Our packing plants stack sacks, cases and whole layers on pallets by hand or with fixed machines. We need a palletising robot arm to take over that work.

1. Volume: 300 robots a year.
2. Payload and reach: 160 kg, gripper included, at 2.9 m from the axis about which the robot swings.
3. Working height: at 2.0 m from that axis, the gripper's mounting face must get from 300 mm to 2,000 mm above the floor.
4. Handling: the load stays level everywhere and is turned only about the vertical. Loads measure up to 1,200 x 800 mm.
5. Motion: a full turn of swing, so that belts and pallets can stand on any side. Speeds are 100°/s for the swing, 90°/s for the arm's own movements and 210°/s for turning the load.
6. Floor: our foundations have three M30 bolts, 120° apart on a radius of 450 mm.
7. Gripper: mounting face to ISO 9409-1-125-6-M10, with 24 V at 2 A, four signals and air at 10 bar through 16 mm hose.
8. Supply: a separate drive cabinet gives 400 V three-phase motor supplies and 24 V DC.
9. Transport: no more than 2,200 kg, and no higher than 2,100 mm when folded.
10. Safety: the load stays up when power fails, and one person can then free each movement separately. If the control fails at full speed, every movement must end on a mechanical stop.
11. Surroundings: dust, occasional splashes, 5 to 40 °C.
12. Maker: an iron foundry's machine-building shop. It has no press dies for sheet work, and nothing may be soldered on the robot during fitting.

# The design

**What 160 kg at 2.9 m asks**

1. Four driven axes are enough. The load stays level and turns only about the vertical, so the robot needs swing, two arm movements and a tool turn. A six-axis arm would carry two more drives near the wrist for tilts that nobody wants.

2. The lower arm is 950 mm and the upper arm 1,620 mm. The shoulder stands 188 mm ahead of the swing axis and 900 mm up, and the tool is 220 mm ahead of the wrist pivot. With the lower arm at 70° and the upper at 5°, reach is 188 + 893 + 1,604 + 220 = 2,905 mm.

3. The worst static case is a level upper arm. Payload and a wrist of about 60 kg give 220 x 9.81 x 1.62 = 3,500 N m at the elbow, before the arm's own weight.

**Keeping the drives off the elbow**

4. Both arm drives sit at the shoulder, in the two cheeks of the frame. Axis 2 turns the lower arm. Axis 3 turns a 450 mm crank, and a parallel rod passes its motion to the upper arm's tail. A drive on the elbow would be simpler, but its 18 kg motor and its reducer would ride 950 mm from axis 2.

5. Axes 2 and 3 may differ by 65° at most. The rod's lever is then 450 x cos 65° = 190 mm. Beyond that it shrinks towards a dead point. The drive's peak of 9,600 N m alone puts 50 kN on the rod at that limit, and the counterweight on the crank adds about 10 kN.

6. A cast-iron counterweight on the crank balances the upper arm. Without it, the 3,500 N m and the arm's own weight would use up the drive's 3,900 N m rating. With it, axis 3 needs an estimated 2,400 N m, still to be tested.

7. A spring balancer helps axis 2. Its two nested springs (13.9 N/mm together) pull about 3.8 kN at 70° on a lever of 285 mm, or 1,090 N m. A weight at 400 mm would need about 300 kg for the same help and would break the mass limit.

**Holding the load level without a motor**

8. Two parallelograms hold the wrist level. A 950 mm rod links the frame to a triangular link at the elbow, and a 1,624 mm rod links that to the wrist yoke. A driven wrist would need another motor and brake, and a control fault could tip the load.

9. The upper levers run 210 mm forward and 283 mm up, so the working lever never falls below 173 mm. The lower lever is 240 mm, which leaves 240 x cos 70° = 82 mm at the ends of axis 2. Payload and wrist (220 x 9.81 x 0.22 = 475 N m) then load the lower rod with 5.8 kN. Spherical roller bearings in the eyes accept small errors between the castings.

**Torque and speed, axis by axis**

10. The three large motors are alike: 20 N m rated, 55 N m peak, 3,500 rpm at most.

- Swing: a 22 to 84 gear pair and a 36.34:1 reducer make 139:1, for 2,200 N m rated and 6,100 peak. With an estimated 2,760 kg m² at full reach, 100°/s takes 1.75 / (6,100 / 2,760) = 0.8 s.
- Axis 2: 231:1 gives 20 x 231 x 0.85 = 3,900 N m. An estimated 4,250 less the balancer's 1,090 leaves 3,160 to hold.
- Axis 3: the same drive, against 2,400 N m. At 3,500 rpm both reach 91°/s.
- Tool turn: 5 N m through 81:1 gives 320 N m. A uniform 160 kg load of 1,200 x 800 mm has 28 kg m², so it reaches 210°/s in about 0.3 s.

**A full turn with cables through the middle**

11. The swing motor stands 132.5 mm off centre, which leaves room for a tube of 86 mm bore on the axis. Cables and hose pass through it and hang along the axis over 615 mm. They twist 293° per metre at ±180° if the loop in the base takes none. The cables bear 320; the air hose relies on the loop to share the twist.

12. A fixed end stop would be met at about 174° each way. The stop pin therefore rocks 13° on a deep axle, and the swing ends at 182°. In a full-speed crash (½ x 2,760 x 1.75² = 4,200 J) the pin bends and is replaced; its head stays in the way up to 6,200 J. Its axle draws out through the base's rear face.

13. Polyurethane buffers end the arm's overruns, except that of axis 3 at +85°. Each long one has 45 x 170 x 35 mm of working rubber, 268 cm³, good for 1,660 J at 6.2 J/cm³, against a blow of 1,360 J. The short ones on axis 2 (1,280 J against 1,180) and the stiff one (255 J against 240) have under a tenth to spare, so their blows must be worked out from weighed masses before release.

**Castings and bought parts**

14. Base, frame, arms, crank, rods, link, yoke and wrist housing are ductile iron. Hollow arms and cheeks hold the mass down and carry cables. The upper arm's 11 mm wall works at about 10 MPa near the elbow. Its weakest place is the tail's prongs, estimated at 73 MPa when folded at rest and about 200 MPa at the drive's peak, still to be tested. Before that, the iron's grade must be named and the prongs' fatigue life worked out.

15. Bought: motors with brakes and resolvers, reducers with their main bearings, rolling bearings, seals, connectors, hose fittings, bump stops, and the release battery with its plug and charger (not in the model yet).

16. The frame's harness and the arm's harness part at plugs in the frame. Gripper power, signals and air come out above the wrist. Cable ends are crimped, clamped, moulded or plugged. The release buttons are soldered to their board on the bench, so nothing is soldered on the robot.

**Making**

- Large castings: sand cast in core packages, with 1.5° draft and 4 mm on machined faces. Reducer seats are ground after milling.
- Elbow and wrist shafts, rod pins: turned from 42CrMo4 and ground.
- Swing gears: hobbed from 16MnCr5, case-hardened, with ground bores.
- Covers and brackets: laser-cut and, where needed, bent on the brake, so no press dies.
- Buffers: milled from polyurethane plate. Gaskets: die-cut.

**Assembly and service**

1. Press the cable tube into the base; fit the stop, the swing reducer and the centre gear.
2. Lower the frame on, screw it down, and fit the swing motor and cable brackets.
3. Join crank, counterweight and lower arm; hoist them between the cheeks.
4. Push in both shoulder reducers. Tighten the second after swinging the crank through its range, which centres it.
5. Add upper arm, parallel rod, wrist, link and levelling rods.
6. Build the balancer in a press and hang it with the lower arm upright, where it pulls least.
7. Lay the harnesses, close the covers, fill with oil, and set the zeros with gauge pins.

With the arm's harness unplugged, the swing motor's lid comes out forwards. The motor itself is meant to leave rearwards under the folded arm, once the cables and their bracket are moved out of its way; that is still to be tried.

**Check against the brief**

- No press dies, no soldering on the robot: met. 300 a year: not shown; casting and machining hours must be set against the shop's capacity.
- 160 kg: drive ratings exceed the estimated holding torques; to be tested.
- Reach 2.9 m: met, 2,905 mm.
- Height at 2.0 m: 300 and 2,000 mm both lie inside the present joint limits (2,000 takes axis 2 at 0.4° and axis 3 at -16.5°); to be checked again with axis 3's new one.
- Level load: met by geometry; bearing play to be tested.
- Full turn: met, ±180°.
- Speeds: swing and tool turn met, 100 and 210°/s (2,313 rpm against 2,400 rated, 2,835 against 3,000). The arm's 90°/s takes 3,465 rpm, above the 2,400 at which the motor is rated for 20 N m, so it is to be tested with full load. Lifting at the worst position asks 16 N m there, 5.8 kW of a 5 kW motor: its short-time torque curve must cover that, or a stronger motor goes in.
- Floor bolts and gripper face: met, three 32 mm holes 120° apart on a 450 mm radius, and six M10 on a 125 mm circle.
- Gripper power and signals, cabinet supply: met, with a 4 A plug for 2 A and four signals, and 40 A contacts for the large motors' 11 A. The air hose is to be tested under twist, at 10 bar and 40 °C; a grade rated for that heat and pressure must be named first.
- Mass: met, 1,950 kg. Folded height: met, about 1,850 mm.
- Load held at power failure: to be tested. Axis 2's brake must hold 3,160 / 231 = 14 N m. Each axis has its own guarded release button, which feeds the brake from the cabinet's 24 V. If that is down too, the buttons alone free nothing, so each robot is to come with a fused 24 V battery of 2 Ah, kept on its charger by the cabinet. With the cabinet locked off and its drives discharged, one person puts the battery's plug into the base's power socket in place of the cabinet's. It feeds only the buttons' 24 V, and at half charge it still holds a 0.7 A brake open for 1 / 0.7 = 1.4 hours. Freeing each movement: open until the battery is in the model. Axes 2 and 3 sink under load once freed, so the instructions must have the arm propped first. The battery will need replacing from time to time.
- Mechanical stop on every movement: missed. The tool turn has no end stop, and axis 3 has no buffer of its own at +85°, where only the controller keeps the wrist clear of the base. The space there holds about half the rubber needed. Axis 3's limit must come down from +85° until a full buffer fits, which costs reach close to the base; 300 mm at 2.0 m takes 44°, with the lower arm at 32°, so the buffer must fit at a limit above that; its place is still to be found. The tool turn needs an end stop with a trailing piece, so that it keeps its ±300°, and strong enough for a full load at 210°/s.
- Dust, splashes, temperature: gaskets, seals and drains are provided; to be tested.

The model below still lacks the tool turn's stop, axis 3's reduced upper limit with its buffer, and the release battery with its plug and charger. It can't be released until all are in.

design.py (build123d, millimetres) builds the pieces and their assembly, and ends with product, the parts list, where each made piece names the folder of its shop programs. Its other words: bodies: what moves as one, the first standing still; joins: how the copies of a body hold; joints: a tree, each at 0 in the pose drawn; stops: copies that meet at the end of a range; loops: pins that close a linkage; couples: gears, screws, belts and cables; followers: pushed along until they touch; springs: their two ends; order: each copy with the way it comes from, and how far; show: about six seconds of the product at work; stands: false if it is held, hung or bolted down; mounted: what a wall, door or bench holds; pushed: stays until it is moved on; bends: pressed aside as the other moves; yearly: how many are made in a year; spec: the ratings, loads, sizes and flows of such a product; drives: what moves each axis; tools: tool points with their payload; unit: two parts of one bought reducer or screw; harnesses: wires and cables with their ends, holds and runs, cut to length. Part 1 of 5:

FILE: design.py
"""Four-axis palletising robot: 160 kg payload, 2.9 m reach, parallelogram arm with a self-levelling wrist."""
import math
from collections import defaultdict, namedtuple

from build123d import *


# ---------------------------------------------------------------- axes and pose
SHOULDER_X, SHOULDER_Z = 188, 900
LOWER_ARM = 950
UPPER_ARM, UPPER_DROP = 1620, 114
CRANK = 450
TOOL_X, TOOL_Z = 220, -200
LEVEL_BACK = 240  # lever of the lower levelling parallelogram
HORN_X, HORN_Z = 210, 283  # lever of the upper one
LUG_RISE = 285  # balancer pivot above axis 2
POSE_1, POSE_2, POSE_3 = -30, -48.5, 15.5  # shipping pose
RANGE_1, RANGE_2, RANGE_3, RANGE_6 = (-180, 180), (-70, 70), (-28, 85), (-300, 300)
UPPER_ROD = math.hypot(UPPER_ARM, UPPER_DROP)

# ---------------------------------------------------------------- shop practice
DRAFT = 1.5
STOCK, EYE_STOCK = 4, 3  # on machined faces of castings
LEAD, EDGE_BREAK = 1, 0.3  # lead-in chamfer of seats and shaft ends; cut edges that a hand meets are broken
PRESS = 0.06  # interference of pressed pins, bushes and seals
RING_FIT, SEAT_FIT = 0.015, 0.02  # a journal lies so far over its bearing's bore (m5), a seat so far under the outer ring (N7)
DOWEL_FIT = 0.02  # an undersize reamer, where only its hole keeps a dowel in
DOWEL_PLAY, CLOCKING_PLAY = 0.06, 0.2  # of the holes that go over a pair of dowels, and over one beside a spigot
CAP_PRESS = 0.08  # of the thin turned caps
CAST_GAP = 1.5  # least clearance to a face that stays as cast
SLIP = 0.04  # clearance of pilots, off the shaft
CLOSE = 0.02  # of those that centre a motor on its gears (h6 in H7)
GASKET, GASKET_SHUT, FOAM, FOAM_SHUT = 2, 1.6, 5, 3.2  # free and squeezed: rubber on machined faces, foam on cast ones
SYNC_PIN = 10  # a gauge pin passes through the sync holes of an axis only at its zero
PITCH = {3: 0.5, 4: 0.7, 5: 0.8, 6: 1, 8: 1.25, 10: 1.5, 12: 1.75, 16: 2, 20: 2.5}
CLEAR = {3: 3.4, 4: 4.5, 5: 5.5, 6: 6.6, 8: 9, 10: 11, 12: 13.5, 16: 17.5, 20: 22}
CAP_HEAD = {3: (5.5, 2.5), 4: (7, 3), 5: (8.5, 4), 6: (10, 5), 8: (13, 6), 10: (16, 8), 12: (18, 10), 16: (24, 14), 20: (30, 17)}  # ISO 4762: head, key

# ---------------------------------------------------------------- base; plan corners are (x, y, radius) of the right half
SKIRT = {
    8: [(507, -54, 22), (425, -100, 25), (354, -354, 380), (-205, -478, 22), (-298, -428, 20), (-298, -372, 15), (-512, -338, 25)],
    60: [(504, -52, 22), (422, -98, 25), (351, -351, 378), (-203, -475, 22), (-295, -426, 20), (-295, -369, 15), (-509, -335, 25)],
    255: [(432, -52, 18), (404, -96, 25), (338, -338, 360), (-150, -446, 22), (-280, -384, 15), (-282, -354, 12), (-452, -326, 25)],
}
SKIRT_WALL, DECK_WALL = 28, 24
DECK_Z, COLLAR_Z = 255, 284
FOOT_R, FOOT_HOLE, FOOT_PAD, FOOT_Z = 450, 32, 85, 88  # three M30 floor bolts
FOOT_POCKET = [(407, -43, 14), (620, -45, 14), (620, 45, 14), (407, 43, 14)]
PLATE_Y, PLATE_Z, PLATE_W, PLATE_H, SHEET = 228, 154, 156, 184, 4  # the two plates on the sloping rear face
PLATE_SCREWS = [(a * 68, b * 83) for a in (-1, 1) for b in (-1, 1)]
STOP_X, STOP_Z, STOP_TOP = -455, 262, 372
STOP_STEM, STOP_HEAD, STOP_T = 32, 62, 44
STOP_PIVOT, STOP_TIP, STOP_AXLE, STOP_AXLE_L = 90, 13, 16, 100  # the pin rocks on an axle deep in the base, so its head never sinks under the cam
STOP_BACK, AXLE_PLAY, AXLE_DEPTH = -519, 0.05, 111  # the axle slides in from the rear face, behind a flush plug, and is drawn by its thread
BELLOWS_L, BELLOWS_NECK, BELLOWS_FOLD = 104, 33, 21  # straight length, end radius, height of the widest line
BELLOWS_FLANGE = (94, 208)
STOP_SCREWS = [(a * 37, b * 94) for b in (1, -1) for a in (-1, 1)]
BOTTOM_SPAN, BOTTOM_T, BOTTOM_HOLE = (-160, 330), 2, 5.8  # the plate under the skirt keeps the trunk's loop off the floor
BOTTOM_SCREWS = [(x, side * y) for x, y in ((-135, 448), (40, 409), (299, 299)) for side in (-1, 1)]
DECK_LUG, SKIRT_NOTCH = (-372, -152, 313), (105, 44, 38)  # x, y, top; x, width, top

# ---------------------------------------------------------------- reducers; z runs from the output face into the case
Reducer = namedtuple("Reducer", "body start end flange flange_start flange_end circle count screw carrier length bearing crank pinion")
WAIST = Reducer(490, 10, 122, 560, 60, 90, 530, 24, 12, 430, 108, 20, 135, 140)
SHOULDER = Reducer(345, 7, 97, 400, 63, 85, 374, 24, 12, 266, 75, 13, 66, 44)
WRIST = Reducer(160, 1, 67, 190, 32, 44, 175, 16, 6, 126, 56, 8, 36, 32)
WAIST_RATIO, SHOULDER_RATIO, WRIST_RATIO = 36.34, 231, 81
CENTRE_BEARING, CENTRE_SHOULDER, CENTRE_RELIEF = (175, 18), 148, (167, 20)  # two 61828 are pressed into the waist's carrier; the centre shaft rests on the upper one and slides in the lower
WAIST_Z, SHOULDER_Y, WRIST_Z = 352, 146, -172  # output faces
WAIST_SEAT_Z, SUMP_Z, SUMP_FLOOR = WAIST_Z - WAIST.flange_end, 212, 24
TUBE_D, TUBE_BORE, TUBE_SEAT = 100, 86, 96  # cable tube through the oil bath
MODULE, PINION_TEETH, GEAR_TEETH, BACKLASH = 2.5, 22, 84, 0.12
GEAR_Z, GEAR_W, GEAR_BORE, GEAR_CIRCLE, PINION_W = 364, 24, 125, 152, 36
GEAR_ROOF = GEAR_Z + GEAR_W + 4
WAIST_MOTOR_X, WAIST_MOTOR_Z = MODULE * (PINION_TEETH + GEAR_TEETH) / 2, 418
ARM_PILOT, HUB_CORE = 120, 40

# ---------------------------------------------------------------- motors; z runs from the flange to the lid
Motor = namedtuple("Motor", "flange body length box depth circle screw spigot shaft reach keyed key corners air stack brake")  # corners: across those of body and box
LARGE = Motor(155, 138, 205, 168, 52, 185, 10, 110, 24, 50, 30, 8, (150, 168), 88, 110, 35)  # 15 kPa at this air gap give 20 N m
SMALL = Motor(112, 110, 130, 116, 46, 130, 8, 80, 19, 40, 26, 6, (146, 152), 62, 43, 17)
MOTOR_WALL, STATOR_Z, WINDING = 6, 20, 8  # the tooth coils stand so far over each end of the stack
LID, BOX_WALL, MOTOR_FLANGE, CORD, KEY_PLAY = 4, 6, 19, 3, 0.3
MOTOR_SEALS, MOTOR_SEAL_Z = {LARGE: (30, 47, 7), SMALL: (25, 40, 7)}, 3  # DIN 3760, flush with the spigot: they keep the reducers' oil and grease from winding and brake

# ---------------------------------------------------------------- frame; side corners are (x, z, radius)
DISC_D, DISC_Z, NECK_D, WELL_D, FLOOR_Z, SHELF_Z = 650, 347, 476, 444, 404, 535
CHEEK_IN, CHEEK_OUT = 172, 255
CHEEK = {
    CHEEK_IN: [(-150, 506, 45), (304, 506, 45), (437, 845, 130), (437, 1147, 245), (-60, 1147, 245), (-60, 868, 20), (-150, 800, 60)],
    CHEEK_OUT: [(-128, 514, 45), (226, 514, 45), (414, 838, 130), (414, 1126, 224), (-38, 1126, 224), (-38, 858, 20), (-128, 792, 40)],
}
TUB, TUB_FLOOR = [(-140, 508, 30), (303, 508, 15), (371, 682, 6), (-140, 682, 6)], 530
CHEEK_ROOM = [(-112, 532, 20), (216, 532, 25), (286, 662, 15), (90, 678, 120), (-35, 775, 12), (-112, 775, 20)]
CORE_HOLE = (-34, 718, 80)  # x, z, diameter
EYE_X, EYE_Z, EYE_HOLE = 385, 1110, 42  # lifting eyes
LUG_Y, LEVEL_Y = 228, 267  # faces that carry the balancer pin and the lower levelling pins
HATCH_X, HATCH_Z, HATCH_W, HATCH_H = -63, 658, 102, 226
HATCH_SCREWS = [(a * 30, b * 105) for a in (-1, 1) for b in (-1, 1)]
FRONT_W, FRONT_H = 330, 164  # cover on the sloping front
FRONT_SCREWS = [(a * 142, b * 64) for a in (-1, 1) for b in (-1, 1)]
OUTLET_X, OUTLET_Z, OUTLET_T, GROMMET_HOLE, GROMMET_BORE, WRIST_GROMMET_BORE = 180, 612, 3, 32, 15, 11
GLAND_HOLE, GLAND_BORE = 40, 19  # in line with the outlet: the only way from the tub into a cheek's sealed bay
OUTLET_SCREWS = [(a * 28, b * 22) for a in (-1, 1) for b in (-1, 1)]
FILLER = (-100, 80)  # under the well cover
WAIST_SYNC, SHOULDER_SYNC, ELBOW_SYNC = (10, 297), (148, 214), (35, 60)  # sync holes, all on the left, each from its own axis
FRAME_CIRCLE, CARRIER_CIRCLE = 350, 200
PLATE_T, PLATE_CIRCLE, PLATE_RECESS, PLATE_CORE = 27, 305, 214, 68  # motor plates
CABLE_BRACKET, BRACKET_T, BRACKET_SCREWS = [(-104, 3), (-65, 3), (-31, 37), (-31, 342)], 6, [(-88, -16), (-88, 16)]
TRUNK_FOOT, TRUNK_TOP = 130, 745  # between these heights the trunk hangs along axis 1
TRUNK_LOOP = [(-130, 240, 75), (80, 220, 50), (190, 110, 35), (140, 10, 30), (55, 0, 48)]  # it comes to the axis in a free loop under the sump
JUNCTION_X, JUNCTION_W, JUNCTION_SHELF = 246, 50, 78  # the bracket in the tub at which the arm's harness unplugs; its x runs to the left
JUNCTION_BRACKET, JUNCTION_SCREWS = [(-126, 3), (-90, 3), (-90, JUNCTION_SHELF), (70, JUNCTION_SHELF), (70, 248)], [(-113, -14), (-113, 14)]
JUNCTION_HOLES, JUNCTION_AIR, JUNCTION_CLIP = [(-62 + 32 * k, 0) for k in range(3)], (39, 0), 104  # resolver, wrist motor, gripper; the hose; the clip on the floor

# ---------------------------------------------------------------- lower arm; rows are (z, rear x, front x, half width, rear radius, front radius)
LOWER_ROWS = [(20, -110, 191, 125, 45, 20), (200, -96, 184, 125, 45, 20), (450, -92, 154, 125, 45, 20), (680, -90, 120, 127, 40, 20), (790, -88, 102, 152, 28, 18), (880, -84, 89, 172, 20, 16), (950, -79, 79, 172, 16, 16)]
LOWER_WALL, HUB_D, EAR_D = 15, 392, 166
LEFT_LEG, RIGHT_LEG = 102, (-100, -56)
FORK_IN, FORK_OUT, CROTCH_Z = 128, 175, 790

# ---------------------------------------------------------------- buffers: polyurethane sleeves on cast ribs, struck on their +x side
Buffer = namedtuple("Buffer", "length rubber rib screws")  # along the struck face, rubber before the rib, the rib's thickness
# 95 Shore A takes 6.2 J a cm3 at half its thickness; the blows are those of full speed with 160 kg, rotor and weight included
LONG_BUFFER = Buffer(170, 45, 24, ((0, -55), (0, 55)))  # takes 1360 J in 20 mm
SHORT_BUFFER = Buffer(84, 70, 32, ((0, -22), (0, 22)))  # takes 1180 J in 34 mm
STIFF_BUFFER = Buffer(42, 28, 41, ((-10, 0), (10, 0)))  # takes the crank's 240 J in 14 mm when the arm is stretched out
TAIL_BUFFER, TAIL_BUFFER_AT = (50, 40, 10, 20), (-75, 59, 655)  # diameter, height, stud; two on the lower arm's back take the upper arm's 830 J in 19 mm
BUFFER_Y, BUFFER_T, BUFFER_WALL, BUFFER_GRIP, KEEPER_T = 128, 35, 6, 0.5, 6
BUFFER_X, BUFFER_Z, BUFFER_LEAN = -72, 305, -8  # middle of the long one's struck face on the lower arm
STOP_R = 203  # the short and stiff ones ride outside this radius
ARM_BUFFERS, CRANK_BUFFER = (-13, 18), 26  # their angles from the arm: on the left they meet the frame, on the right the crank
FOLD, OVERRUN = 65, 0.6  # axes 2 and 3 differ by no more than this; the buffers touch so far past each limit

# ---------------------------------------------------------------- crank and counterweight; side corners are (x, z, radius)
CRANK_WEB, CRANK_RIM = (-167, -108), 356  # outer and inner face; the rim stands round the reducer's case
CRANK_KEEL = [(-430, -95), (-50, -184)]  # lower edge, which meets the buffer on the right cheek
CRANK_SIDE = [(-590, -92, 10), (*CRANK_KEEL[0], 100), (*CRANK_KEEL[1], 20), (-50, 30, 12), (-180, 30, 12), (-203, -36, 30), (-450, 60, 120), (-590, 60, 10)]  # its upper edge is blended into the disc
CRANK_FLOOR, CRANK_FLOOR_T = [(-580, -125), (-580, 60), (-345, 60, 10), (-345, -20, 30), (-272, -101, 140), (-150, -117), (-150, -125)], 18  # between web and fork, running out into the web
CRANK_FORK = [(-575, -90, 10), (-335, -100, 25), (-335, 8, 25), (-430, 64, 70), (-575, 64, 10)]
WEIGHT_X, WEIGHT_FLANGE, WEIGHT_SEAT = -600, 38, 150
WEIGHT_SCREWS = [(z, y) for z in (-52, 28) for y in (-90, 90)]
PRONG_IN, PRONG_OUT = 26, 70  # forks at both ends of the parallel rod
WEIGHT = {
    0: [(-592, -216), (-502, -90), (-800, 146), (-874, 138), (-878, 0)],
    125: [(-593, -213), (-505, -90), (-795, 141), (-864, 133), (-868, -6)],
    190: [(-594, -211), (-507, -90), (-772, 120), (-851, 96), (-855, -13)],
    300: [(-595, -208), (-510, -91), (-765, 111), (-818, 82), (-822, -35)],
    335: [(-595, -207), (-511, -91), (-745, 94), (-798, 72), (-802, -49)],
    352: [(-595, -206), (-512, -91), (-762, 107), (-806, 88), (-810, -42)],
    395: [(-596, -205), (-513, -91), (-735, 84), (-770, 70), (-774, -68)],
}
WEIGHT_PAD = (-678, 324, 41)

# ---------------------------------------------------------------- upper arm; rows are (x, bottom z, top z, half width, radius)
UPPER_ROWS = [(-300, 84, 286, 92, 24), (200, 72, 246, 84, 24), (860, 46, 196, 76, 24), (930, 38, 191, 75, 24), (1020, 16, 182, 73, 24), (1100, -8, 155, 70, 24), (1610, -153, -62, 60, 20)]
UPPER_WALL = 11
WINDOWS, WINDOW_L, WINDOW_H, WINDOW_R = [(380, 165, -3), (855, 136, -3), (1410, -35, -20)], 112, 62, 27
ELBOW_IN, ELBOW_OUT = 62, 122
ELBOW_BLOCK = [(-195, 34, 10), (-80, 26, 40), (-70, -70, 62), (70, -70, 62), (84, 70, 20), (66, 116, 10), (-195, 112, 10)]
TAIL_ROWS = [(-150, 62, 112, 36, 102), (-250, 46, 98, 8, 96), (-380, PRONG_IN, 78, -40, 90), (-405, PRONG_IN, 74, -50, 56), (-CRANK - STOCK, PRONG_IN, 74, -52, 52)]
TAIL_BLEND, TAIL_BLEND_Y, TAIL_BLEND_T = [(-326, 80), (-326, 90), (-294, 97, 40), (-262, 140), (-200, 140), (-200, 80)], 86, 30  # leads each prong up into the tube's side wall
NOSE_D, NOSE_IN, NOSE_OUT = 108, 32, 80
CAP_PITCH, CAP_H, CAP_GAP = 76, 22, 0.2

# ---------------------------------------------------------------- levelling linkage; link rows are (z, rear x, front x, middle y, thickness)
LINK_ROWS = [(-42, -245, 10, -236, 40), (35, -268, 50, -236, 40), (100, -175, 74, -235, 38), (160, -70, 112, -226, 36), (220, 46, 186, -196, 34), (290, 176, 240, -173, 26)]
LINK_HUB, LINK_IN, LINK_OUT, LINK_TOP_Y = 116, 181, 258, 156
LOWER_ROD = [(30, 0, 5), (22, 100, 60), (-50, 178, 40), (-28, 305, 150), (56, 425, 300), (200, 865, 85), (125, 975, 90), (0, 995, 5), (0, 915, 5), (122, 893, 42), (10, 460, 300), (-72, 335, 150), (-110, 178, 100), (-50, 0, 5)]
LOWER_ROD_T, UPPER_ROD_T = 30, 30

# ---------------------------------------------------------------- wrist
YOKE_IN, YOKE_OUT, YOKE_EAR, YOKE_BOSS, YOKE_PAD, HORN_Y = 84, 124, 120, 148, 124, 114
HOUSING_D, HOUSING_Y, HOUSING_CIRCLE, WRIST_MOTOR_Z = 218, 88, 92, -62
HOUSING_WALL, HOUSING_EAR_IN, HOUSING_STEP = 9, 68, -88  # the cup round the motor's foot, the inner faces of its ears, and the step under it
HOUSING_SIDE = [(-140, -115), (-34, -115), (64, -42, 58)]  # its rear half from the side, (z, x, radius)
HOUSING_FRONT = [(-140, -115), (-122, -115), (-80, 2 - HOUSING_Y, 30), (70, 2 - HOUSING_Y)]  # its right half from the front, (z, y, radius)
HOUSING_NOTCH = [(70, -HOUSING_EAR_IN), (8, -HOUSING_EAR_IN), (-45, -44, 16)]  # and of the notch between the ears
MOTOR_PLINTH = (150, SMALL.flange + 2)
YOKE_CORE, BAND_X = 54, 120
JOINT_CORES, JOINT_DEPTH = {1: 36, -1: 66}, 26  # yoke and housing are cored out inside each ring of screws, less on the dowels' side
HOUSING_PLAY, HOUSING_DOWELS = 0.08, [(-28, 0), (28, 0)]  # a side; two dowels in the left ear set the flange level
HOUSING_DOWEL, FLANGE_DOWEL = (10, 40), (6, 20)  # ISO 8734
FLANGE_D, FLANGE_CIRCLE, FLANGE_PILOT, FLANGE_FIXING = 160, 125, 80, 58  # ISO 9409-1-125-6-M10
FLANGE_T, FLANGE_SPIGOT, PILOT_DEPTH = WRIST_Z - TOOL_Z, 36, 8
WRIST_BRACKET, WRIST_BRACKET_T = [(29, 1.5), (66, 1.5), (66, 52), (-14, 52), (-14, 32)], 3  # a hood on the motor's lid; its x runs to the left
AIR_OUTLET, PLUG_AT, PLUG_LEAN = (10, 2), (48, 31), 30  # on the hood's roof; x and height of the user plug's clip on its lip
SYNC_X, SYNC_SCREWS = 112, [(0, -18), (0, 18)]

# ---------------------------------------------------------------- pivots
Taper = namedtuple("Taper", "bore outside width cone cup")
ELBOW_BEARING, LINK_BEARING, WRIST_BEARING = Taper(60, 110, 23.75, 22, 19), Taper(40, 68, 19, 19, 14.5), Taper(35, 72, 18.25, 17, 15)  # 30212, 32008, 30207
ELBOW_CUP_Y, WRIST_CUP_Y, LINK_CUP_Y = 141, 94, (209, 221)
Eye = namedtuple("Eye", "bore outside width collar lip seal shank grip boss washer screw")
BIG_EYE, SMALL_EYE = Eye(40, 80, 23, 50, 72, 8, 44, 48, 124, 100, 12), Eye(25, 52, 18, 35, 47, 7, 30, 28, 80, 62, 10)  # 22208, 22205
EYE_GAP, CLIP_ROOM, SLEEVE_FLOOR, CAP_FLOOR = 2, 3, 57, 2
CIRCLIPS = {BIG_EYE: (83.5, 2.5, 7), SMALL_EYE: (55, 2, 4.7)}  # DIN 472: groove, thickness, width
ELBOW_LAND = 90  # on which the outer elbow seal runs
CRANK_BEARING = (80, 140, 40)  # sealed 22216 C4: with its seat it floats 0.09 each way, and the four pilots of the two reducers add up to 0.06
STUB_Y, STUB_SHANK, STUB_GRIP, STUB_HEAD = RIGHT_LEG[0] + 2, 82, 35, (90, 6)  # that bearing's ground stub is pressed through the crank, up to its head
CRANK_JOURNAL_Y = STUB_Y + CRANK_BEARING[2]
RETAINER_D, RETAINER_T, RETAINER_CIRCLE, RETAINER_GAP = 91, 6, 60, 0.3  # clamps the inner ring and the crank's hub against that head

# ---------------------------------------------------------------- balancer; distances from the elbow eye, the piston's from the rod's eye
BALANCER_D, BALANCER_WALL, BALANCER_ROD, ROD_FLATS, ROD_FLATS_L = 130, 5, 30, 27, 12
ROD_GROUND = BALANCER_ROD - 0.06  # f7 once it is chromed, for a bush that closes to H7 as it is pressed in
EYE_NECK, HEAD_END, HEAD_SPIGOT, TUBE_END, BALANCER_END, PISTON_AT, PISTON_T = 58, 78, 24, 585, 595, 540, 18
SCRAPER_D, SCRAPER_L, SCRAPER_SEAT, SCRAPER_GRIP = 56, 10, 44, 8  # it ends 2 short of the rod's eye with the lower arm upright

# ---------------------------------------------------------------- cable clamps: bore, and height of its axis over the foot
TRUNK_CLAMP, ARM_CLAMP, CELL_CLAMP = (33, 28), (25, 25), (26, 25)
CHEEK_CLIP, FLOOR_CLIP, LEAD_CLIP, PLUG_CLIP, CLIP_WALL, CLIP_TAB = (33, 27, 6), (16, 22, 6), (8, 18, 4), (12, 16, 4), 3, 2  # P-clips: bore, from its axis to the screw, the screw
POST_X, POST_W, POST_T, EARTH_RING = -305, 50, 17, 0.8  # post behind the connector plate, for the first clamp and the earth screw

# ---------------------------------------------------------------- connectors and boards
POWER_SOCKET, USER_SOCKET = (-38, 0, 113), (28, 26, 93)  # x, y, length: Han 16B and 10B bulkhead housings
SOCKET_FLOOR, SOCKET_BACK, PIN_L = 20, 16, 8  # their inserts reach so far before and behind the panel's front
Insert = namedtuple("Insert", "pin spots amps volts mm2")  # a contact's diameter, their places, and what each is rated for
USER_INSERT = Insert(2.5, [(x, 6.7 * row) for x in (-6, 6) for row in range(-2, 3)], 16, 500, 4)  # Han 10 E
MAIN_MODULE = Insert(4, [(-9.6, -2.5), (-3.2, 2.5), (3.2, -2.5), (9.6, 2.5)], 40, 830, 6)  # C contacts: three phases and earth of a main motor
WRIST_MODULE = Insert(2.5, [(x, y) for x in (-9.6, -3.2, 3.2, 9.6) for y in (-3.2, 3.2)], 16, 500, 4)  # E contacts: the wrist motor and the brakes' supply
POWER_MODULES = {1: MAIN_MODULE, 2: MAIN_MODULE, 3: MAIN_MODULE, 6: WRIST_MODULE}  # one for each axis, in a Han-Modular 16B hinged frame
MODULE_W, MODULE_PITCH, MODULE_SEAM = 28, 14.6, 0.6  # between the frame's sides
MODULE_Y = {axis: MODULE_PITCH * (k - (len(POWER_MODULES) - 1) / 2) for k, axis in enumerate(POWER_MODULES)}
SCREEN_CLAMPS, POWER_EARTH = [(15, 6.7 * (row - 4.5)) for row in range(10)], (13, 38)  # on the screen frame; the hinged frame's leading earth contact
ROUND_SOCKETS, AIR_INLET, COUPLING_L, MOUTH_L, BULKHEAD = [(7, -52), (43, -52)], (0, -52), 22, 10, 20  # M20 x 1.5
HOSE_D, AIR_BORE, AIR_BAR, AIR_THREAD, AIR_HEX = 16, 11, 10, 24, 30  # the gripper's air line; its fittings have bulkhead threads M24 x 1.5
KNEE_DROP, KNEE_REACH = 18, 24  # of an elbow fitting, from the back of its panel to the mouth of its side leg
BOOT_L, NECK_L = 18, 12  # a connector that is moulded on to its cable: its boot behind the panel, its thread through it
JUNCTION_SOCKET = (17, 22)  # diameter and length before the panel's back
USER_PLUG, USER_BOOT, USER_RING_L = (22, 84), (-7, 30), 13  # diameter and tip, and both ends of the boot, from the clip
BOARD_W, BOARD_H, BOARD_T, BOARD_DROP = 68, 112, 1.6, 36
BOARD_HOLES = [(a * 29.5, b * 51.5) for a in (-1, 1) for b in (-1, 1)]
PEG_X, PLUG_Y = 29.2, {"J1": -36, "J2": -10.5, "J3": 23}
BUTTONS = [(-12, y) for y in (33, 11, -11, -33)]
BUTTON_HOLE, BUTTON_TABS, TAB_HOLE = 12.2, (-2.5, 2.5), 2.4  # 12 mm panel buttons
GUARD_T, GUARD_SCREWS = 4, [(-12, -48), (-12, 48)]
BRAKE_STANDOFF, MEASURING_STANDOFF = 14, 25
CELL_D, CELL_L, CELL_SPOT, CELL_LEAD = 26, 50, (0, 10), (0, -62)  # IEC size C; its clip and the hole for its lead on the left cover
CELL_BOX, CELL_BOX_RIM, CELL_BOX_WALL = (80, 190, 44), (HATCH_W, 196), 2.5
CELL_BOX_SCREWS = [(a * 45, b * 60) for a in (-1, 1) for b in (-1, 1)]


# ================================================================ sketches and features
def outline(corners, at=Plane.XY, inset=0.0):
    """A face through corners (a, b) or (a, b, radius), its sides moved in by inset."""
    points = [Vector(c[0], c[1]) for c in corners]
    hand = math.copysign(1, sum(p.cross(q).Z for p, q in zip(points, points[1:] + points[:1])))
    bends = []
    for k, corner in enumerate(corners):
        come, go = (points[k] - points[k - 1]).normalized(), (points[(k + 1) % len(points)] - points[k]).normalized()
        turn = math.atan2(come.cross(go).Z, come.dot(go))
        tip = points[k] + Vector(0, 0, hand).cross(come + go).normalized() * (inset / math.cos(turn / 2))
        radius = max(corner[2] - inset * math.copysign(1, turn * hand), 1) if len(corner) > 2 and corner[2] else 0
        leg = radius * math.tan(abs(turn) / 2)
        bends.append([tip - come * leg, tip + (go - come).normalized() * radius * (1 / math.cos(turn / 2) - 1), tip + go * leg] if radius else [tip])
    sides = []
    for bend, following in zip(bends, bends[1:] + bends[:1]):
        sides += [Edge.make_three_point_arc(*bend)] if len(bend) == 3 else []
        sides.append(Edge.make_line(bend[-1], following[0]))
    return at * Face(Wire(sides))


def box_corners(a0, a1, b0, b1, radius=0):
    return [(a0, b0, radius), (a1, b0, radius), (a1, b1, radius), (a0, b1, radius)]


def centred(width, height, radius=0, x=0, y=0):
    return box_corners(x - width / 2, x + width / 2, y - height / 2, y + height / 2, radius)


def both_halves(right):
    return right + [(x, -y, *rest) for x, y, *rest in reversed(right)]


def crowned(low, high, half, low_radius, high_radius):
    """Section of a cast arm: its two faces are crowned at the parting, which gives them draft."""
    crown = half * 0.06
    return [(low, 0, 150), (low + crown, -half, low_radius), (high - crown, -half, high_radius), (high, 0, 150), (high - crown, half, high_radius), (low + crown, half, low_radius)]


def octagon(across, diagonal, radius=0):
    a, b = across / 2, diagonal / math.sqrt(2) - across / 2
    return [(x, y, radius) for x, y in ((a, -b), (a, b), (b, a), (-b, a), (-a, b), (-a, -b), (-b, -a), (b, -a))]


def half_section(points):
    """The half section of a round piece, from (diameter, z) or (diameter, z, radius)."""
    return outline([(d / 2, *rest) for d, *rest in points], Plane.XZ)


def circle(diameter, count, start=0.0):
    return polar(diameter, [start + 360 * k / count for k in range(count)])


def polar(diameter, angles):
    return [(diameter / 2 * math.cos(math.radians(a)), diameter / 2 * math.sin(math.radians(a))) for a in angles]


def level(z, x=0, y=0, way=1):
    """A level plane that looks up, or down."""
    return Plane((x, y, z), (1, 0, 0), (0, 0, way))


def flank(y, x=0, z=0, way=None):
    """A plane square to the arm's pivots, looking away from the middle unless told."""
    return Plane((x, y, z), (1, 0, 0), (0, way or math.copysign(1, y), 0))


def side_view(y):
    return Plane.XZ.offset(-y)


def flow(rows, count):
    """Rows at even steps, on curves that pass through the given ones and never overshoot them."""
    rates = [[(v - u) / (b[0] - a[0]) for u, v in zip(a, b)] for a, b in zip(rows, rows[1:])]
    slopes = [rates[0], *([2 * p * q / (p + q) if p * q > 0 else 0 for p, q in zip(a, b)] for a, b in zip(rates, rates[1:])), rates[-1]]
    out = []
    for i in range(count):
        s = rows[0][0] + (rows[-1][0] - rows[0][0]) * i / (count - 1)
        k = min(sum(row[0] <= s for row in rows), len(rows) - 1) - 1
        h = rows[k + 1][0] - rows[k][0]
        t = (s - rows[k][0]) / h
        out.append([(1 + 2 * t) * (1 - t) ** 2 * a + t * (1 - t) ** 2 * h * p + t * t * (3 - 2 * t) * b + t * t * (t - 1) * h * q for a, b, p, q in zip(rows[k], rows[k + 1], slopes[k], slopes[k + 1])])
    return out


def pilot(d):
    """A ground spigot that slides into a ground bore of this size (h6 in H6)."""
    return d - CLOSE * (1 if d <= 200 else 2)


def lean(height):
    return abs(height) * math.tan(math.radians(DRAFT))


def slab(corners, start, end, edge=0, parting=None, view=side_view):
    """A cast plate, drafted away from its parting (its start, if none is given), with rounded free edges."""
    parting = start if parting is None else parting
    with BuildPart() as plate:
        loft([outline(corners, view(h), lean(h - parting)) for h in sorted({start, parting, end})], ruled=True)
        for h in {start, end} - {parting} if edge else ():
            fillet([e for e in plate.edges() if abs(view(h).to_local_coords(e.center()).Z) < 0.001], edge)
    return plate.part


def round_body(points, at=Plane.XY):
    with BuildPart() as body:
        revolve(half_section(points), Axis.Z)
    return at.location * body.part


def boss(at, diameter, start, end, edge=4, parting=None):
    """A cast boss on the plane's axis, drafted away from its parting (its start, if none is given)."""
    if parting is None:
        return round_body([(0, start), (diameter, start), (diameter - 2 * lean(end - start), end, edge), (0, end)], at)
    return round_body([(0, start), (diameter - 2 * lean(start - parting), start, edge), (diameter, parting), (diameter - 2 * lean(end - parting), end, edge), (0, end)], at)


def plug(at, diameter, start, end):
    return round_body([(0, start), (diameter, start), (diameter, end), (0, end)], at)


# Machined features. Each lies on a plane that looks at the tool, and clears "stock" above that plane.
PAD_CORNER, DRILL_POINT, LONG_DRILL_POINT = 10, 140, 118
Seat = namedtuple("Seat", "at d depth cored fit stock", defaults=(0, 0, False, STOCK + 1))  # a faced boss, or a bore; a fit has a lead-in
Spigot = namedtuple("Spigot", "at d depth around")  # an outside pilot, cleared out to "around"
Pad = namedtuple("Pad", "at length width depth stock", defaults=(0, STOCK + 1))  # a flat, or a pocket with the cutter's corners
Groove = namedtuple("Groove", "at d width bore")  # for a circlip, above its plane
Drilled = namedtuple("Drilled", "at spots d depth sink stock ream cone point", defaults=(None, 0, False, 0, DRILL_POINT))  # sink: counterbore or spot face (d, depth); cone: countersink
Tapped = namedtuple("Tapped", "at spots d depth through pitch", defaults=(False, None))


def drill_shape(d, depth, stock=0, angle=DRILL_POINT):
    return [(0, stock), (d, stock), (d, -depth), (0, -depth - d / 2 / math.tan(math.radians(angle / 2)))]


def machine(features):
    """Cuts seats, pads and holes in the piece that is being built."""
    cutters = []
    for f in features:
        if isinstance(f, Pad):
            cutters.append(extrude(outline(box_corners(-f.length / 2, f.length / 2, -f.width / 2, f.width / 2, PAD_CORNER), f.at.offset(-f.depth)), f.depth + f.stock, f.at.z_dir, mode=Mode.PRIVATE))
            continue
        if isinstance(f, Seat):
            mouth = [(f.d + 2 * LEAD, f.stock), (f.d + 2 * LEAD, 0), (f.d, -LEAD)][not f.stock:] if f.fit else [(f.d, f.stock)]
            shape = [(0, f.stock), *mouth, (f.d, -f.depth), (0, -f.depth)]
        elif isinstance(f, Spigot):
            shape = [(f.d - 2 * LEAD, 0), (f.around, 0), (f.around, -f.depth), (f.d, -f.depth), (f.d, -LEAD)]
        elif isinstance(f, Groove):
            shape = box_corners(0, f.d, 0, f.width)
        elif isinstance(f, Tapped):
            pitch = f.pitch or PITCH[f.d]
            shape = [(0, 1), (f.d, 1), (f.d, -f.depth - 2 * pitch), (0, -f.depth - 2 * pitch)] if f.through else [(0, 1), (f.d, 1), (f.d, -f.depth), (f.d - pitch, -f.depth), *drill_shape(f.d - pitch, f.depth + 2 * pitch)[2:]]
        elif f.cone:
            shape = [(0, 0), (f.cone, 0), (f.d, (f.d - f.cone) / 2), *drill_shape(f.d, f.depth)[2:]]
        elif f.sink:
            shape = [(0, f.stock), (f.sink[0], f.stock), (f.sink[0], -f.sink[1]), (f.d, -f.sink[1]), *drill_shape(f.d, f.depth)[2:]]
        else:
            shape = drill_shape(f.d, f.depth, f.stock, f.point)
        cutter = round_body(shape)
        cutters += [f.at.location * Pos(*spot) * cutter for spot in getattr(f, "spots", [(0, 0)])]
    add(cutters, mode=Mode.SUBTRACT)


def eye_width(eye):
    return eye.width + 2 * (eye.seal + CLIP_ROOM)


def eye_middle(eye):
    """From the face that carries the pin to the middle of the rod."""
    return EYE_GAP + eye_width(eye) / 2


def eye_cuts(eye, x, z, way, cored=True):
    """A rod's eye: both faces, the bearing's seat from the side "way" with its circlip groove, and the shoulder's bore, which takes the inner seal."""
    mouth, hole = flank(way * eye_width(eye) / 2, x, z), eye_core(eye) * cored
    faces = [Seat(flank(s * eye_width(eye) / 2, x, z), eye.boss + 6, cored=hole) for s in (-1, 1)] if cored else []
    lip, (groove, clip, _) = eye.seal + CLIP_ROOM, CIRCLIPS[eye]
    return [*faces, Seat(mouth, eye.outside - SEAT_FIT, eye.width + lip, hole, True, 0), Seat(mouth.offset(-eye.width - lip), eye.lip, lip + 0.5, hole, True, 0), Groove(mouth.offset(-lip), groove, clip + 0.15, eye.outside)]


def pin_depth(eye):
    """From the face that carries a pin to the tip of the screw that passes through it."""
    return eye.grip + 1 + 1.5 * eye.screw


def pin_cuts(eye, at, face, through=True):
    """Face and bore for a pin, and the thread behind it: the cover screw draws washer, inner ring and collar against the casting."""
    return [Seat(at, face), Seat(at, eye.shank, eye.grip + 1, 0, True, 0), Tapped(at.offset(-eye.grip - 1), [(0, 0)], eye.screw, eye.screw * (1.5 if through else 1.75), through)]


def motor_screws(motor):
    return circle(motor.circle, 4, 45)


def motor_cuts(motor, at, cored):
    return [Seat(at, motor.spigot, 5, cored, True, 0), Tapped(at, motor_screws(motor), motor.screw, 14)]


def sync_hole(at, depth, d=SYNC_PIN):
    return Drilled(at, [(0, 0)], d, depth, ream=True)


def radial(radius, angle, z):
    """A plane that looks outward from the upright axis."""
    (x, y), = polar(2 * radius, [angle])
    return Plane((x, y, z), z_dir=(x, y, 0))


def case_screws(reducer):
    return circle(reducer.circle, reducer.count, 180 / reducer.count)


def clamp_seat(at, along, out, clamp=ARM_CLAMP):
    """The face under a cable clamp whose bore lies at "at": x along the cable, z from the face to the cable."""
    return Plane(Vector(at) - Vector(out).normalized() * clamp[1], along, out)


def behind(seat, wall):
    return Plane(seat.origin - seat.z_dir * wall, seat.x_dir, -seat.z_dir)


def clamp_boss(seat, wall):
    return plug(seat, 26, -wall, 0)


def clamp_hole(seat, wall):
    return Drilled(behind(seat, wall), [(0, 0)], CLEAR[6], wall + 3, cone=2.24 * 6)


FRAME_SCREWS = polar(FRAME_CIRCLE, [53, 44, 35, *range(144, 217, 12), 325, 316, 307])
CARRIER_SCREWS = polar(CARRIER_CIRCLE, [post + a for post in (60, 180, 300) for a in (-27, -9, 9, 27)])
SHELF_SCREWS = polar((NECK_D + WELL_D) / 2 - 6, (140, 158, 202, 220))  # none in the middle, where the crank comes down while its buffer gives
SHOULDER_PORTS = Tapped(level(PLATE_T), polar(250, (90, 270)), 10, PLATE_T + 2, True, 1)  # filler and drain; 0.95 l of oil go in by measure, and leave air for it to swell into
WAIST_FILLER = Tapped(level(WAIST_MOTOR_Z, *FILLER), [(0, 0)], 20, WAIST_MOTOR_Z - GEAR_ROOF, True, 1.5)
WAIST_DRAIN, DRAIN_L = Tapped(radial(418, 60, SUMP_Z + 9), [(0, 0)], 20, 16, False, 1.5), 184  # from the skirt's left side to the sump
WRIST_PORTS = Tapped(level(WRIST_MOTOR_Z), circle(SMALL.flange + 20, 2), 10, 30, True, 1)
HATCH_WINDOW, CELL_ROOM = centred(76, 192, 8), centred(CELL_BOX[0] - 2 * CELL_BOX_WALL, CELL_BOX[1] - 2 * CELL_BOX_WALL, 4)
STOP_AXLE_AT = Plane((STOP_BACK + lean(STOP_PIVOT - min(SKIRT)), 0, STOP_PIVOT), (0, 1, 0), (-1, 0, 0))
REAR_SLOPE = Vector(SKIRT[255][-1][0] - SKIRT[60][-1][0], 0, 255 - 60).normalized()
BASE_CLAMP = (clamp_seat((POST_X, PLATE_Y, 110), (1, 0, 0), (0, 1, 0), TRUNK_CLAMP), POST_T)
EARTH_THREAD = Tapped(Plane((POST_X - POST_W / 2, PLATE_Y - TRUNK_CLAMP[1] - POST_T / 2, 200), (0, 1, 0), (-1, 0, 0)), [(0, 0)], 6, 14)
LOWER_CLAMPS = [(clamp_seat((x, 0, z), (0, 0, 1), (1, 0, 0)), 27) for x, z in ((-41, 400), (-39, 640))]
UPPER_CLAMPS = [(clamp_seat((-235, 0, 49), (-1, 0, 0), (0, 0, -1)), 22), (clamp_seat((130, 0, 120), (1, 0, 0), (0, 0, 1)), 22), (clamp_seat((855, 0, 92), (1, 0, 0), (0, 0, 1)), 22), (clamp_seat((1401, 0, -46), (7, 0, -2), (2, 0, 7)), 22)]
CHEEK_CLIP_SEAT = Plane((27, CHEEK_IN, 662), (0, 0, -1), (0, -1, 0))  # the harness branches under this clip
YOKE_CLAMP = (clamp_seat((115, 0, 5), (-1, 0, -2), (2, 0, -1)), 17)  # under the cross bar, where the hose has room for its bend


def rear_face(y):
    """The base's sloping rear face at the middle of a plate."""
    x = SKIRT[60][-1][0] + (PLATE_Z - 60) * REAR_SLOPE.X / REAR_SLOPE.Z
    return Plane((x, y, PLATE_Z), (0, -1, 0), (-REAR_SLOPE.Z, 0, REAR_SLOPE.X))


def front_face():
    low, high = (Vector(x, 0, z) for x, z, _ in TUB[1:3])
    return Plane((low + high) / 2, (0, 1, 0), Vector(0, 1, 0).cross(high - low))


def hatch_face(side):
    """The cheek under a board's cover; x points forward."""
    return flank(side * CHEEK_OUT, HATCH_X, HATCH_Z)


def buffer_seat(at, y, way, side=None):
    """The face under a buffer: the origin lies in the struck side, which looks forward (1) or back (-1)."""
    return Plane(at * Plane((0, y, 0), (way, 0, 0), (0, side or math.copysign(1, y), 0)).location)


def buffer_width(b):
    return b.rubber + b.rib + BUFFER_WALL


def rib_middle(b):
    return -b.rubber - b.rib / 2


def rib_corners(b, grow=0):
    return centred(b.rib + 2 * grow, b.length - 2 * (BUFFER_WALL - grow), PAD_CORNER + BUFFER_GRIP, rib_middle(b))


def buffer_rib(b, seat):
    """The cast pad under a buffer, and the rib that backs it."""
    return [slab(rib_corners(b, BUFFER_WALL), -16, 0, 1, view=seat.offset), slab(rib_corners(b), 0, BUFFER_T, 2, view=seat.offset)]


def buffer_threads(b, seat):
    return Tapped(seat.offset(BUFFER_T), [(rib_middle(b) + x, y) for x, y in b.screws], 6, 14)


def short_buffer_at(b, angle, way):
    return Rot(0, angle, 0) * Pos(way * buffer_width(b) / 2, 0, STOP_R + b.length / 2)


def stop_block(b, angle, way, corners, start, end):
    """Cast where a short buffer's face arrives; corners run on from that face and out from the buffer's middle."""
    return short_buffer_at(b, angle + way * OVERRUN, way) * slab([(way * x, z, r) for x, z, r in corners], start, end, 3)


def tail_buffer_seat(side):
    x, y, z = TAIL_BUFFER_AT
    return Plane((x, side * y, z), (0, 0, 1), (-1, 0, 0))


SHOULDER_AT, JUNCTION_AT = Pos(SHOULDER_X, 0, SHOULDER_Z), Pos(JUNCTION_X, 0, TUB_FLOOR) * Rot(0, 0, 90)
FOLD_BUFFER_AT = Pos(BUFFER_X, 0, BUFFER_Z) * Rot(0, BUFFER_LEAN, 0)
KEEL_SLOPE = math.degrees(math.atan2(CRANK_KEEL[0][1] - CRANK_KEEL[1][1], CRANK_KEEL[1][0] - CRANK_KEEL[0][0]))
KEEL_AT = Pos(CRANK_KEEL[0][0], 0, CRANK_KEEL[0][1]) * Rot(0, KEEL_SLOPE - 90, 0) * Pos(0, 0, -20 - LONG_BUFFER.length / 2)
CHEEK_BUFFER = (LONG_BUFFER, buffer_seat(SHOULDER_AT * Rot(0, RANGE_3[0] - OVERRUN, 0) * KEEL_AT, 4 - CHEEK_IN, 1, 1))  # ends the rise of axis 3
LOWER_BUFFERS = [
    (LONG_BUFFER, buffer_seat(FOLD_BUFFER_AT, -BUFFER_Y, -1)),
    (STIFF_BUFFER, buffer_seat(short_buffer_at(STIFF_BUFFER, CRANK_BUFFER, 1), -BUFFER_Y, 1)),
    *[(SHORT_BUFFER, buffer_seat(short_buffer_at(SHORT_BUFFER, angle, way), BUFFER_Y, way)) for angle, way in zip(ARM_BUFFERS, (-1, 1))],
]


# ================================================================ castings: the skin, less its cored room, less the machined features
def foot_pad(x, y):
    return boss(level(0, x, y), FOOT_PAD, 12, -STOCK, 2)


def base_skin():
    with BuildPart() as base:
        loft([outline(both_halves(half), level(z)) for z, half in SKIRT.items()], ruled=True)
        fillet(base.edges().group_by(Axis.Z)[-1], 8)
        revolve(half_section([(0, DECK_Z - 10), (750, DECK_Z - 10), (740, DECK_Z + 2), (600, COLLAR_Z, 30), (0, COLLAR_Z)]), Axis.Z)
        add(boss(Plane.XY, WAIST.flange + 14, COLLAR_Z + 1, WAIST_SEAT_Z + STOCK, 3), mode=Mode.SUBTRACT)  # recess for the reducer's flange
        add(slab(box_corners(STOP_BACK, -330, -135, 135, 20), min(SKIRT), STOP_Z + STOCK, 6, view=level))  # carries the stop
        add(slab(centred(48, 16, 3, *DECK_LUG[:2]), DECK_Z - 4, DECK_LUG[2], 2, view=level))
        add(boss(WAIST_DRAIN.at, 40, -20, 0, 2))
        add([foot_pad(x, y) for x, y in circle(2 * FOOT_R, 3)])
        for angle in (0, 120, 240):
            loft([Rot(0, 0, angle) * outline(FOOT_POCKET, level(z), -lean(z - FOOT_Z)) for z in (FOOT_Z + 2, COLLAR_Z)], mode=Mode.SUBTRACT)
    return base.part


def stop_pocket():
    """Open below, so that it drains; the tipped pin lies against one of its sloping ends."""
    tip = math.radians(STOP_TIP)
    half = lambda z: STOP_STEM / 2 / math.cos(tip) + (z - STOP_PIVOT) * math.tan(tip)
    knee, mouth = STOP_PIVOT + 10, STOP_Z + 30
    return [(y, z) for z, y in both_halves([(mouth, -half(mouth)), (knee, -half(knee)), (STOP_PIVOT - 40, -half(knee))])]

def base_room():
    with BuildPart() as room:
        loft([outline(both_halves(SKIRT[row]), level(z), wall) for row, z, wall in ((8, -60, SKIRT_WALL - 2), (60, 55, SKIRT_WALL), (DECK_Z, DECK_Z - DECK_WALL, SKIRT_WALL - 4))], ruled=True)
        for angle, (x, y) in zip((0, 120, 240), circle(2 * FOOT_R, 3)):
            extrude(Rot(0, 0, angle) * outline(FOOT_POCKET, level(FOOT_Z - DECK_WALL), -DECK_WALL), DECK_Z, (0, 0, 1), mode=Mode.SUBTRACT)
            extrude(Rot(0, 0, angle) * outline(box_corners(FOOT_R - 44, FOOT_R + 120, -44, 44, 40), level(min(SKIRT))), FOOT_Z, (0, 0, 1), mode=Mode.SUBTRACT)
            add(foot_pad(x, y), mode=Mode.SUBTRACT)
            add(plug(level(0, x, y), FOOT_HOLE - 2 * STOCK, -30, FOOT_Z + 30))
        revolve(half_section([(0, SUMP_Z - SUMP_FLOOR), (WAIST.body + 40, SUMP_Z - SUMP_FLOOR, 25), (WAIST.flange + 20, DECK_Z), (0, DECK_Z)]), Axis.Z, mode=Mode.SUBTRACT)
        for angle in (0, 60, 120, 240, 300):  # ribs
            extrude(Rot(0, 0, angle) * outline([(120, 240), (120, 185), (425, 70), (425, 240)], Plane.XZ), 9, both=True, mode=Mode.SUBTRACT)
        extrude(outline(centred(POST_W, 160, 10, POST_X, 168), side_view(PLATE_Y - TRUNK_CLAMP[1])), POST_T, (0, -1, 0), mode=Mode.SUBTRACT)
        revolve(half_section([(0, 150), (TUBE_SEAT - 2 * STOCK, 150), (TUBE_SEAT - 2 * STOCK, SUMP_Z + STOCK), (WAIST.body - 2 * STOCK, SUMP_Z + STOCK, 6), (WAIST.body - 2 * STOCK, WAIST_SEAT_Z + STOCK), (WAIST.body - 30, COLLAR_Z + 50), (0, COLLAR_Z + 50)]), Axis.Z)
        for y in (-PLATE_Y, PLATE_Y):
            extrude(outline(box_corners(-PLATE_W / 2, PLATE_W / 2, -PLATE_H / 2, PLATE_H / 2, 28), rear_face(y).offset(15), 16), -60)
        add(plug(WAIST_DRAIN.at, 36, -160, -10), mode=Mode.SUBTRACT)
        extrude(outline(centred(SKIRT_NOTCH[1], 2 * SKIRT_NOTCH[2], 6, SKIRT_NOTCH[0]), side_view(-360)), 70, (0, -1, 0))  # lets water out from under the skirt
        extrude(outline([(-40, STOP_PIVOT - 30, 15), (40, STOP_PIVOT - 30, 15), (78, DECK_Z), (-78, DECK_Z)], Plane.YZ.offset(STOP_X)), STOP_X - STOP_BACK, both=True, mode=Mode.SUBTRACT)
        extrude(outline(stop_pocket(), Plane.YZ.offset(STOP_X)), STOP_T / 2 + CAST_GAP, both=True)
    return room.part


def base_cuts():
    feet = circle(2 * FOOT_R, 3)
    return [
        *[Seat(level(0, x, y, -1), FOOT_PAD + 6) for x, y in feet],
        Seat(level(WAIST_SEAT_Z), WAIST.flange + 6, 0, WAIST.body - 2 * STOCK),
        Seat(level(WAIST_SEAT_Z), WAIST.body, 36, WAIST.body - 2 * STOCK, True, 0),
        Seat(level(SUMP_Z), TUBE_D + 20, 0, TUBE_SEAT - 2 * STOCK),
        Seat(level(SUMP_Z), TUBE_SEAT, SUMP_FLOOR + 1, TUBE_SEAT - 2 * STOCK, True, 0),
        *[Seat(level(FOOT_Z, x, y), 58, 0, FOOT_HOLE) for x, y in feet],
        *[Seat(level(0, x, y, -1), FOOT_HOLE, FOOT_Z + 3, FOOT_HOLE - 2 * STOCK, stock=0) for x, y in feet],
        Pad(level(STOP_Z, STOP_X), 130, 290),
        Tapped(level(WAIST_SEAT_Z), case_screws(WAIST), WAIST.screw, 24),
        Tapped(level(STOP_Z, STOP_X), STOP_SCREWS, 6, 12),
        Tapped(level(min(SKIRT), way=-1), BOTTOM_SCREWS, 5, 10),
        Drilled(STOP_AXLE_AT, [(0, 0)], STOP_AXLE + AXLE_PLAY, AXLE_DEPTH, stock=1, ream=True, point=LONG_DRILL_POINT),
        Tapped(STOP_AXLE_AT, [(0, 0)], 20, 13, False, 1.5),
        sync_hole(level(COLLAR_Z, *WAIST_SYNC), 18),
        *[Tapped(rear_face(y), PLATE_SCREWS, 6, 12) for y in (-PLATE_Y, PLATE_Y)],
        clamp_hole(*BASE_CLAMP),
        EARTH_THREAD,
        Drilled(WAIST_DRAIN.at, [(0, 0)], 18.5, DRAIN_L, point=LONG_DRILL_POINT),
        WAIST_DRAIN,
    ]


def make_base():
    with BuildPart() as base:
        add(base_skin())
        add(base_room(), mode=Mode.SUBTRACT)
        machine(base_cuts())
    return base.part


def frame_skin():
    with BuildPart() as cheek:
        loft([outline(corners, side_view(y)) for y, corners in CHEEK.items()], ruled=True)
        fillet(cheek.edges().group_by(Axis.Y)[-1], 10)
        add(slab([(SHOULDER_X - 44, 1100, 4), (SHOULDER_X + 44, 1100, 4), (SHOULDER_X + 38, 1220, 26), (SHOULDER_X - 38, 1220, 26)], CHEEK_IN, LUG_Y + STOCK, 6))  # balancer lug
        add(slab([(400, 850, 4), (442, 850, 10), (EYE_X + 42, EYE_Z + 70, 42), (270, 1090, 4)], CHEEK_IN, CHEEK_IN + 28, 7))  # lifting eye and its rib
    with BuildPart() as frame:
        revolve(half_section([(0, DISC_Z), (DISC_D, DISC_Z, 5), (DISC_D, DISC_Z + 46, 8), (NECK_D, DISC_Z + 56, 16), (NECK_D, SHELF_Z), (0, SHELF_Z)]), Axis.Z)
        add(slab(both_halves([(472, -13, 8), (420, -16, 60), (250, -170, 10)]), DISC_Z, DISC_Z + 42, 5, view=level))  # cam for the stop
        for side in (-1, 1):
            add(slab(box_corners(-45, 65, side * 262 - 50, side * 262 + 50, 8), DISC_Z + 20, DISC_Z + 62, 3, view=level))  # calibration pads
        extrude(outline(TUB, Plane.XZ), CHEEK_IN, both=True)
        extrude(outline(box_corners(-200, 60, SHELF_Z, 700), Plane.XZ), CHEEK_IN, both=True, mode=Mode.SUBTRACT)
        add([cheek.part, cheek.part.mirror(Plane.XZ)])
        for angle, limit, way in zip(ARM_BUFFERS, RANGE_2, (-1, 1)):  # stops of axis 2
            add(SHOULDER_AT * stop_block(SHORT_BUFFER, angle + limit, way, [(0, -48, 4), (90, -92, 10), (90, -34, 14), (26, 42, 20), (0, 42, 4)], CHEEK_IN + 8, BUFFER_Y))
        add(buffer_rib(*CHEEK_BUFFER))
        add(boss(flank(-CHEEK_IN, SHOULDER_X - LEVEL_BACK, SHOULDER_Z), 92, 0, LEVEL_Y + STOCK - CHEEK_IN))
    return frame.part


def frame_room():
    bore, groove, seat = SHOULDER.body - 2 * STOCK, SHOULDER.flange + 8, SHOULDER_Y + SHOULDER.flange_start + STOCK
    with BuildPart() as cheek:
        extrude(outline(CHEEK_ROOM, side_view(CHEEK_IN + 18)), CHEEK_OUT - CHEEK_IN - 36, (0, 1, 0))
        add(plug(flank(0, OUTLET_X, OUTLET_Z), GLAND_HOLE - 2 * STOCK, 150, CHEEK_OUT + 20))
        extrude(outline(HATCH_WINDOW, hatch_face(1).offset(20)), -50)
        add(round_body([(0, 150), (bore, 150), (bore, seat), (groove - 2, seat), (groove, seat + 1), (groove, CHEEK_OUT + 20), (0, CHEEK_OUT + 20)], flank(0, SHOULDER_X, SHOULDER_Z)))
        add(plug(flank(0, *CORE_HOLE[:2]), CORE_HOLE[2], 150, CHEEK_IN + 30))
        add(plug(flank(0, EYE_X, EYE_Z), EYE_HOLE, 150, CHEEK_IN + 50))
    with BuildPart() as room:
        revolve(half_section([(0, FLOOR_Z + 2), (WELL_D - 6, FLOOR_Z + 2), (WELL_D, FLOOR_Z + 5), (WELL_D, SHELF_Z - 30), (WELL_D - 16, SHELF_Z - 18), (0, SHELF_Z - 18)]), Axis.Z)
        add([boss(level(FLOOR_Z, *at), d, 0, WAIST_MOTOR_Z + STOCK - FLOOR_Z, 0) for at, d in (((0, 0), 250), ((WAIST_MOTOR_X, 0), 222), (FILLER, 56))], mode=Mode.SUBTRACT)
        with BuildSketch(level(SHELF_Z - 25)):
            Circle(WELL_D / 2 - 8)
            Rectangle(WELL_D, 2 * CHEEK_IN, mode=Mode.INTERSECT)
        extrude(amount=27)
        extrude(outline([(60, TUB_FLOOR, 0), (288, TUB_FLOOR, 25), (355, 700, 0), (60, 700, 0)], Plane.XZ), CHEEK_IN, both=True)
        add(round_body([(0, DISC_Z - 30), (232, DISC_Z - 30), (230, GEAR_ROOF - 3), (224, GEAR_ROOF), (TUBE_D + 8, GEAR_ROOF), (TUBE_D + 8, 430), (0, 430)]))  # gear chamber
        add(plug(level(0, *FILLER), 40, DISC_Z - 30, GEAR_ROOF))  # and its bay for the dipstick
        add(plug(level(0, WAIST_MOTOR_X), 72, GEAR_Z - 6, 430))
        add(plug(level(0, WAIST_MOTOR_X), 44, DISC_Z - 30, GEAR_Z))
        extrude(outline(box_corners(0, WAIST_MOTOR_X + 82, -83, 83, 14), level(WAIST_MOTOR_Z + STOCK)), 130, (0, 0, 1))  # way in for the motor
        extrude(outline(centred(FRONT_W, FRONT_H, 50), front_face().offset(20), 38), -50)  # and for a hand to its plugs
        add([cheek.part, cheek.part.mirror(Plane.XZ)])
    return room.part


def frame_cuts():
    cuts = [
        Seat(level(DISC_Z, way=-1), WAIST.carrier, WAIST_Z - DISC_Z, 226, True, 0),
        Pad(level(WAIST_MOTOR_Z, WAIST_MOTOR_X - 2), LARGE.flange + 6, LARGE.flange + 6),
        Pad(level(WAIST_MOTOR_Z, -20), 180, 140),
        Seat(level(WAIST_MOTOR_Z), TUBE_D + 20, 13, TUBE_D + 8, True, 0),
        *motor_cuts(LARGE, level(WAIST_MOTOR_Z, WAIST_MOTOR_X), 72),
        Drilled(level(WAIST_Z, way=-1), FRAME_SCREWS, CLEAR[16], WAIST_MOTOR_Z + STOCK - WAIST_Z),
        *[Seat(level(FLOOR_Z, x, y), 28, 0, CLEAR[16], stock=20 if x > 70 else 4) for x, y in FRAME_SCREWS],
        Tapped(level(WAIST_MOTOR_Z), BRACKET_SCREWS, 6, 11),
        Seat(WAIST_FILLER.at, 60),
        WAIST_FILLER,
        Drilled(radial(NECK_D / 2 + 8, 115, FLOOR_Z + 9), [(0, 0)], 12, 32),  # drains the well
        sync_hole(level(DISC_Z, *WAIST_SYNC, -1), 62),
        sync_hole(Plane(SHOULDER_AT * flank(CHEEK_IN + 28, *SHOULDER_SYNC).location), 28),
        buffer_threads(*CHEEK_BUFFER),
        Tapped(level(SHELF_Z), SHELF_SCREWS, 6, 12),
        Tapped(Plane(JUNCTION_AT), [*JUNCTION_SCREWS, (JUNCTION_CLIP, FLOOR_CLIP[1])], 6, 12),
        Tapped(CHEEK_CLIP_SEAT, [(0, 0)], 6, 12),
        Tapped(front_face(), FRONT_SCREWS, 6, 12),
        *pin_cuts(BIG_EYE, flank(-LEVEL_Y, SHOULDER_X - LEVEL_BACK, SHOULDER_Z), 98, False),
    ]
    for side in (-1, 1):
        seat = flank(side * (SHOULDER_Y + SHOULDER.flange_start), SHOULDER_X, SHOULDER_Z)
        wall = SHOULDER_Y + SHOULDER.flange_start - CHEEK_IN
        cuts += [
            Seat(seat, SHOULDER.flange + 6, 0, SHOULDER.body - 2 * STOCK),
            Seat(seat, SHOULDER.body, wall + 1, SHOULDER.body - 2 * STOCK, True, 0),
            Tapped(seat, case_screws(SHOULDER), SHOULDER.screw, wall, True),
            *pin_cuts(SMALL_EYE, flank(side * LUG_Y, SHOULDER_X, SHOULDER_Z + LUG_RISE), 104, False),
            Seat(flank(side * CHEEK_OUT, OUTLET_X, OUTLET_Z), GLAND_HOLE, CHEEK_OUT - CHEEK_IN + 1, GLAND_HOLE - 2 * STOCK, stock=0),
            Tapped(flank(side * CHEEK_OUT, OUTLET_X, OUTLET_Z), OUTLET_SCREWS, 4, 9),
            Pad(hatch_face(side), HATCH_W + 4, HATCH_H + 4, GASKET_SHUT, 1),
            Tapped(hatch_face(side).offset(-GASKET_SHUT), HATCH_SCREWS, 6, 9),
        ]
    return cuts


def make_frame():
    with BuildPart() as frame:
        add(frame_skin())
        add(frame_room(), mode=Mode.SUBTRACT)
        machine(frame_cuts())
    return frame.part
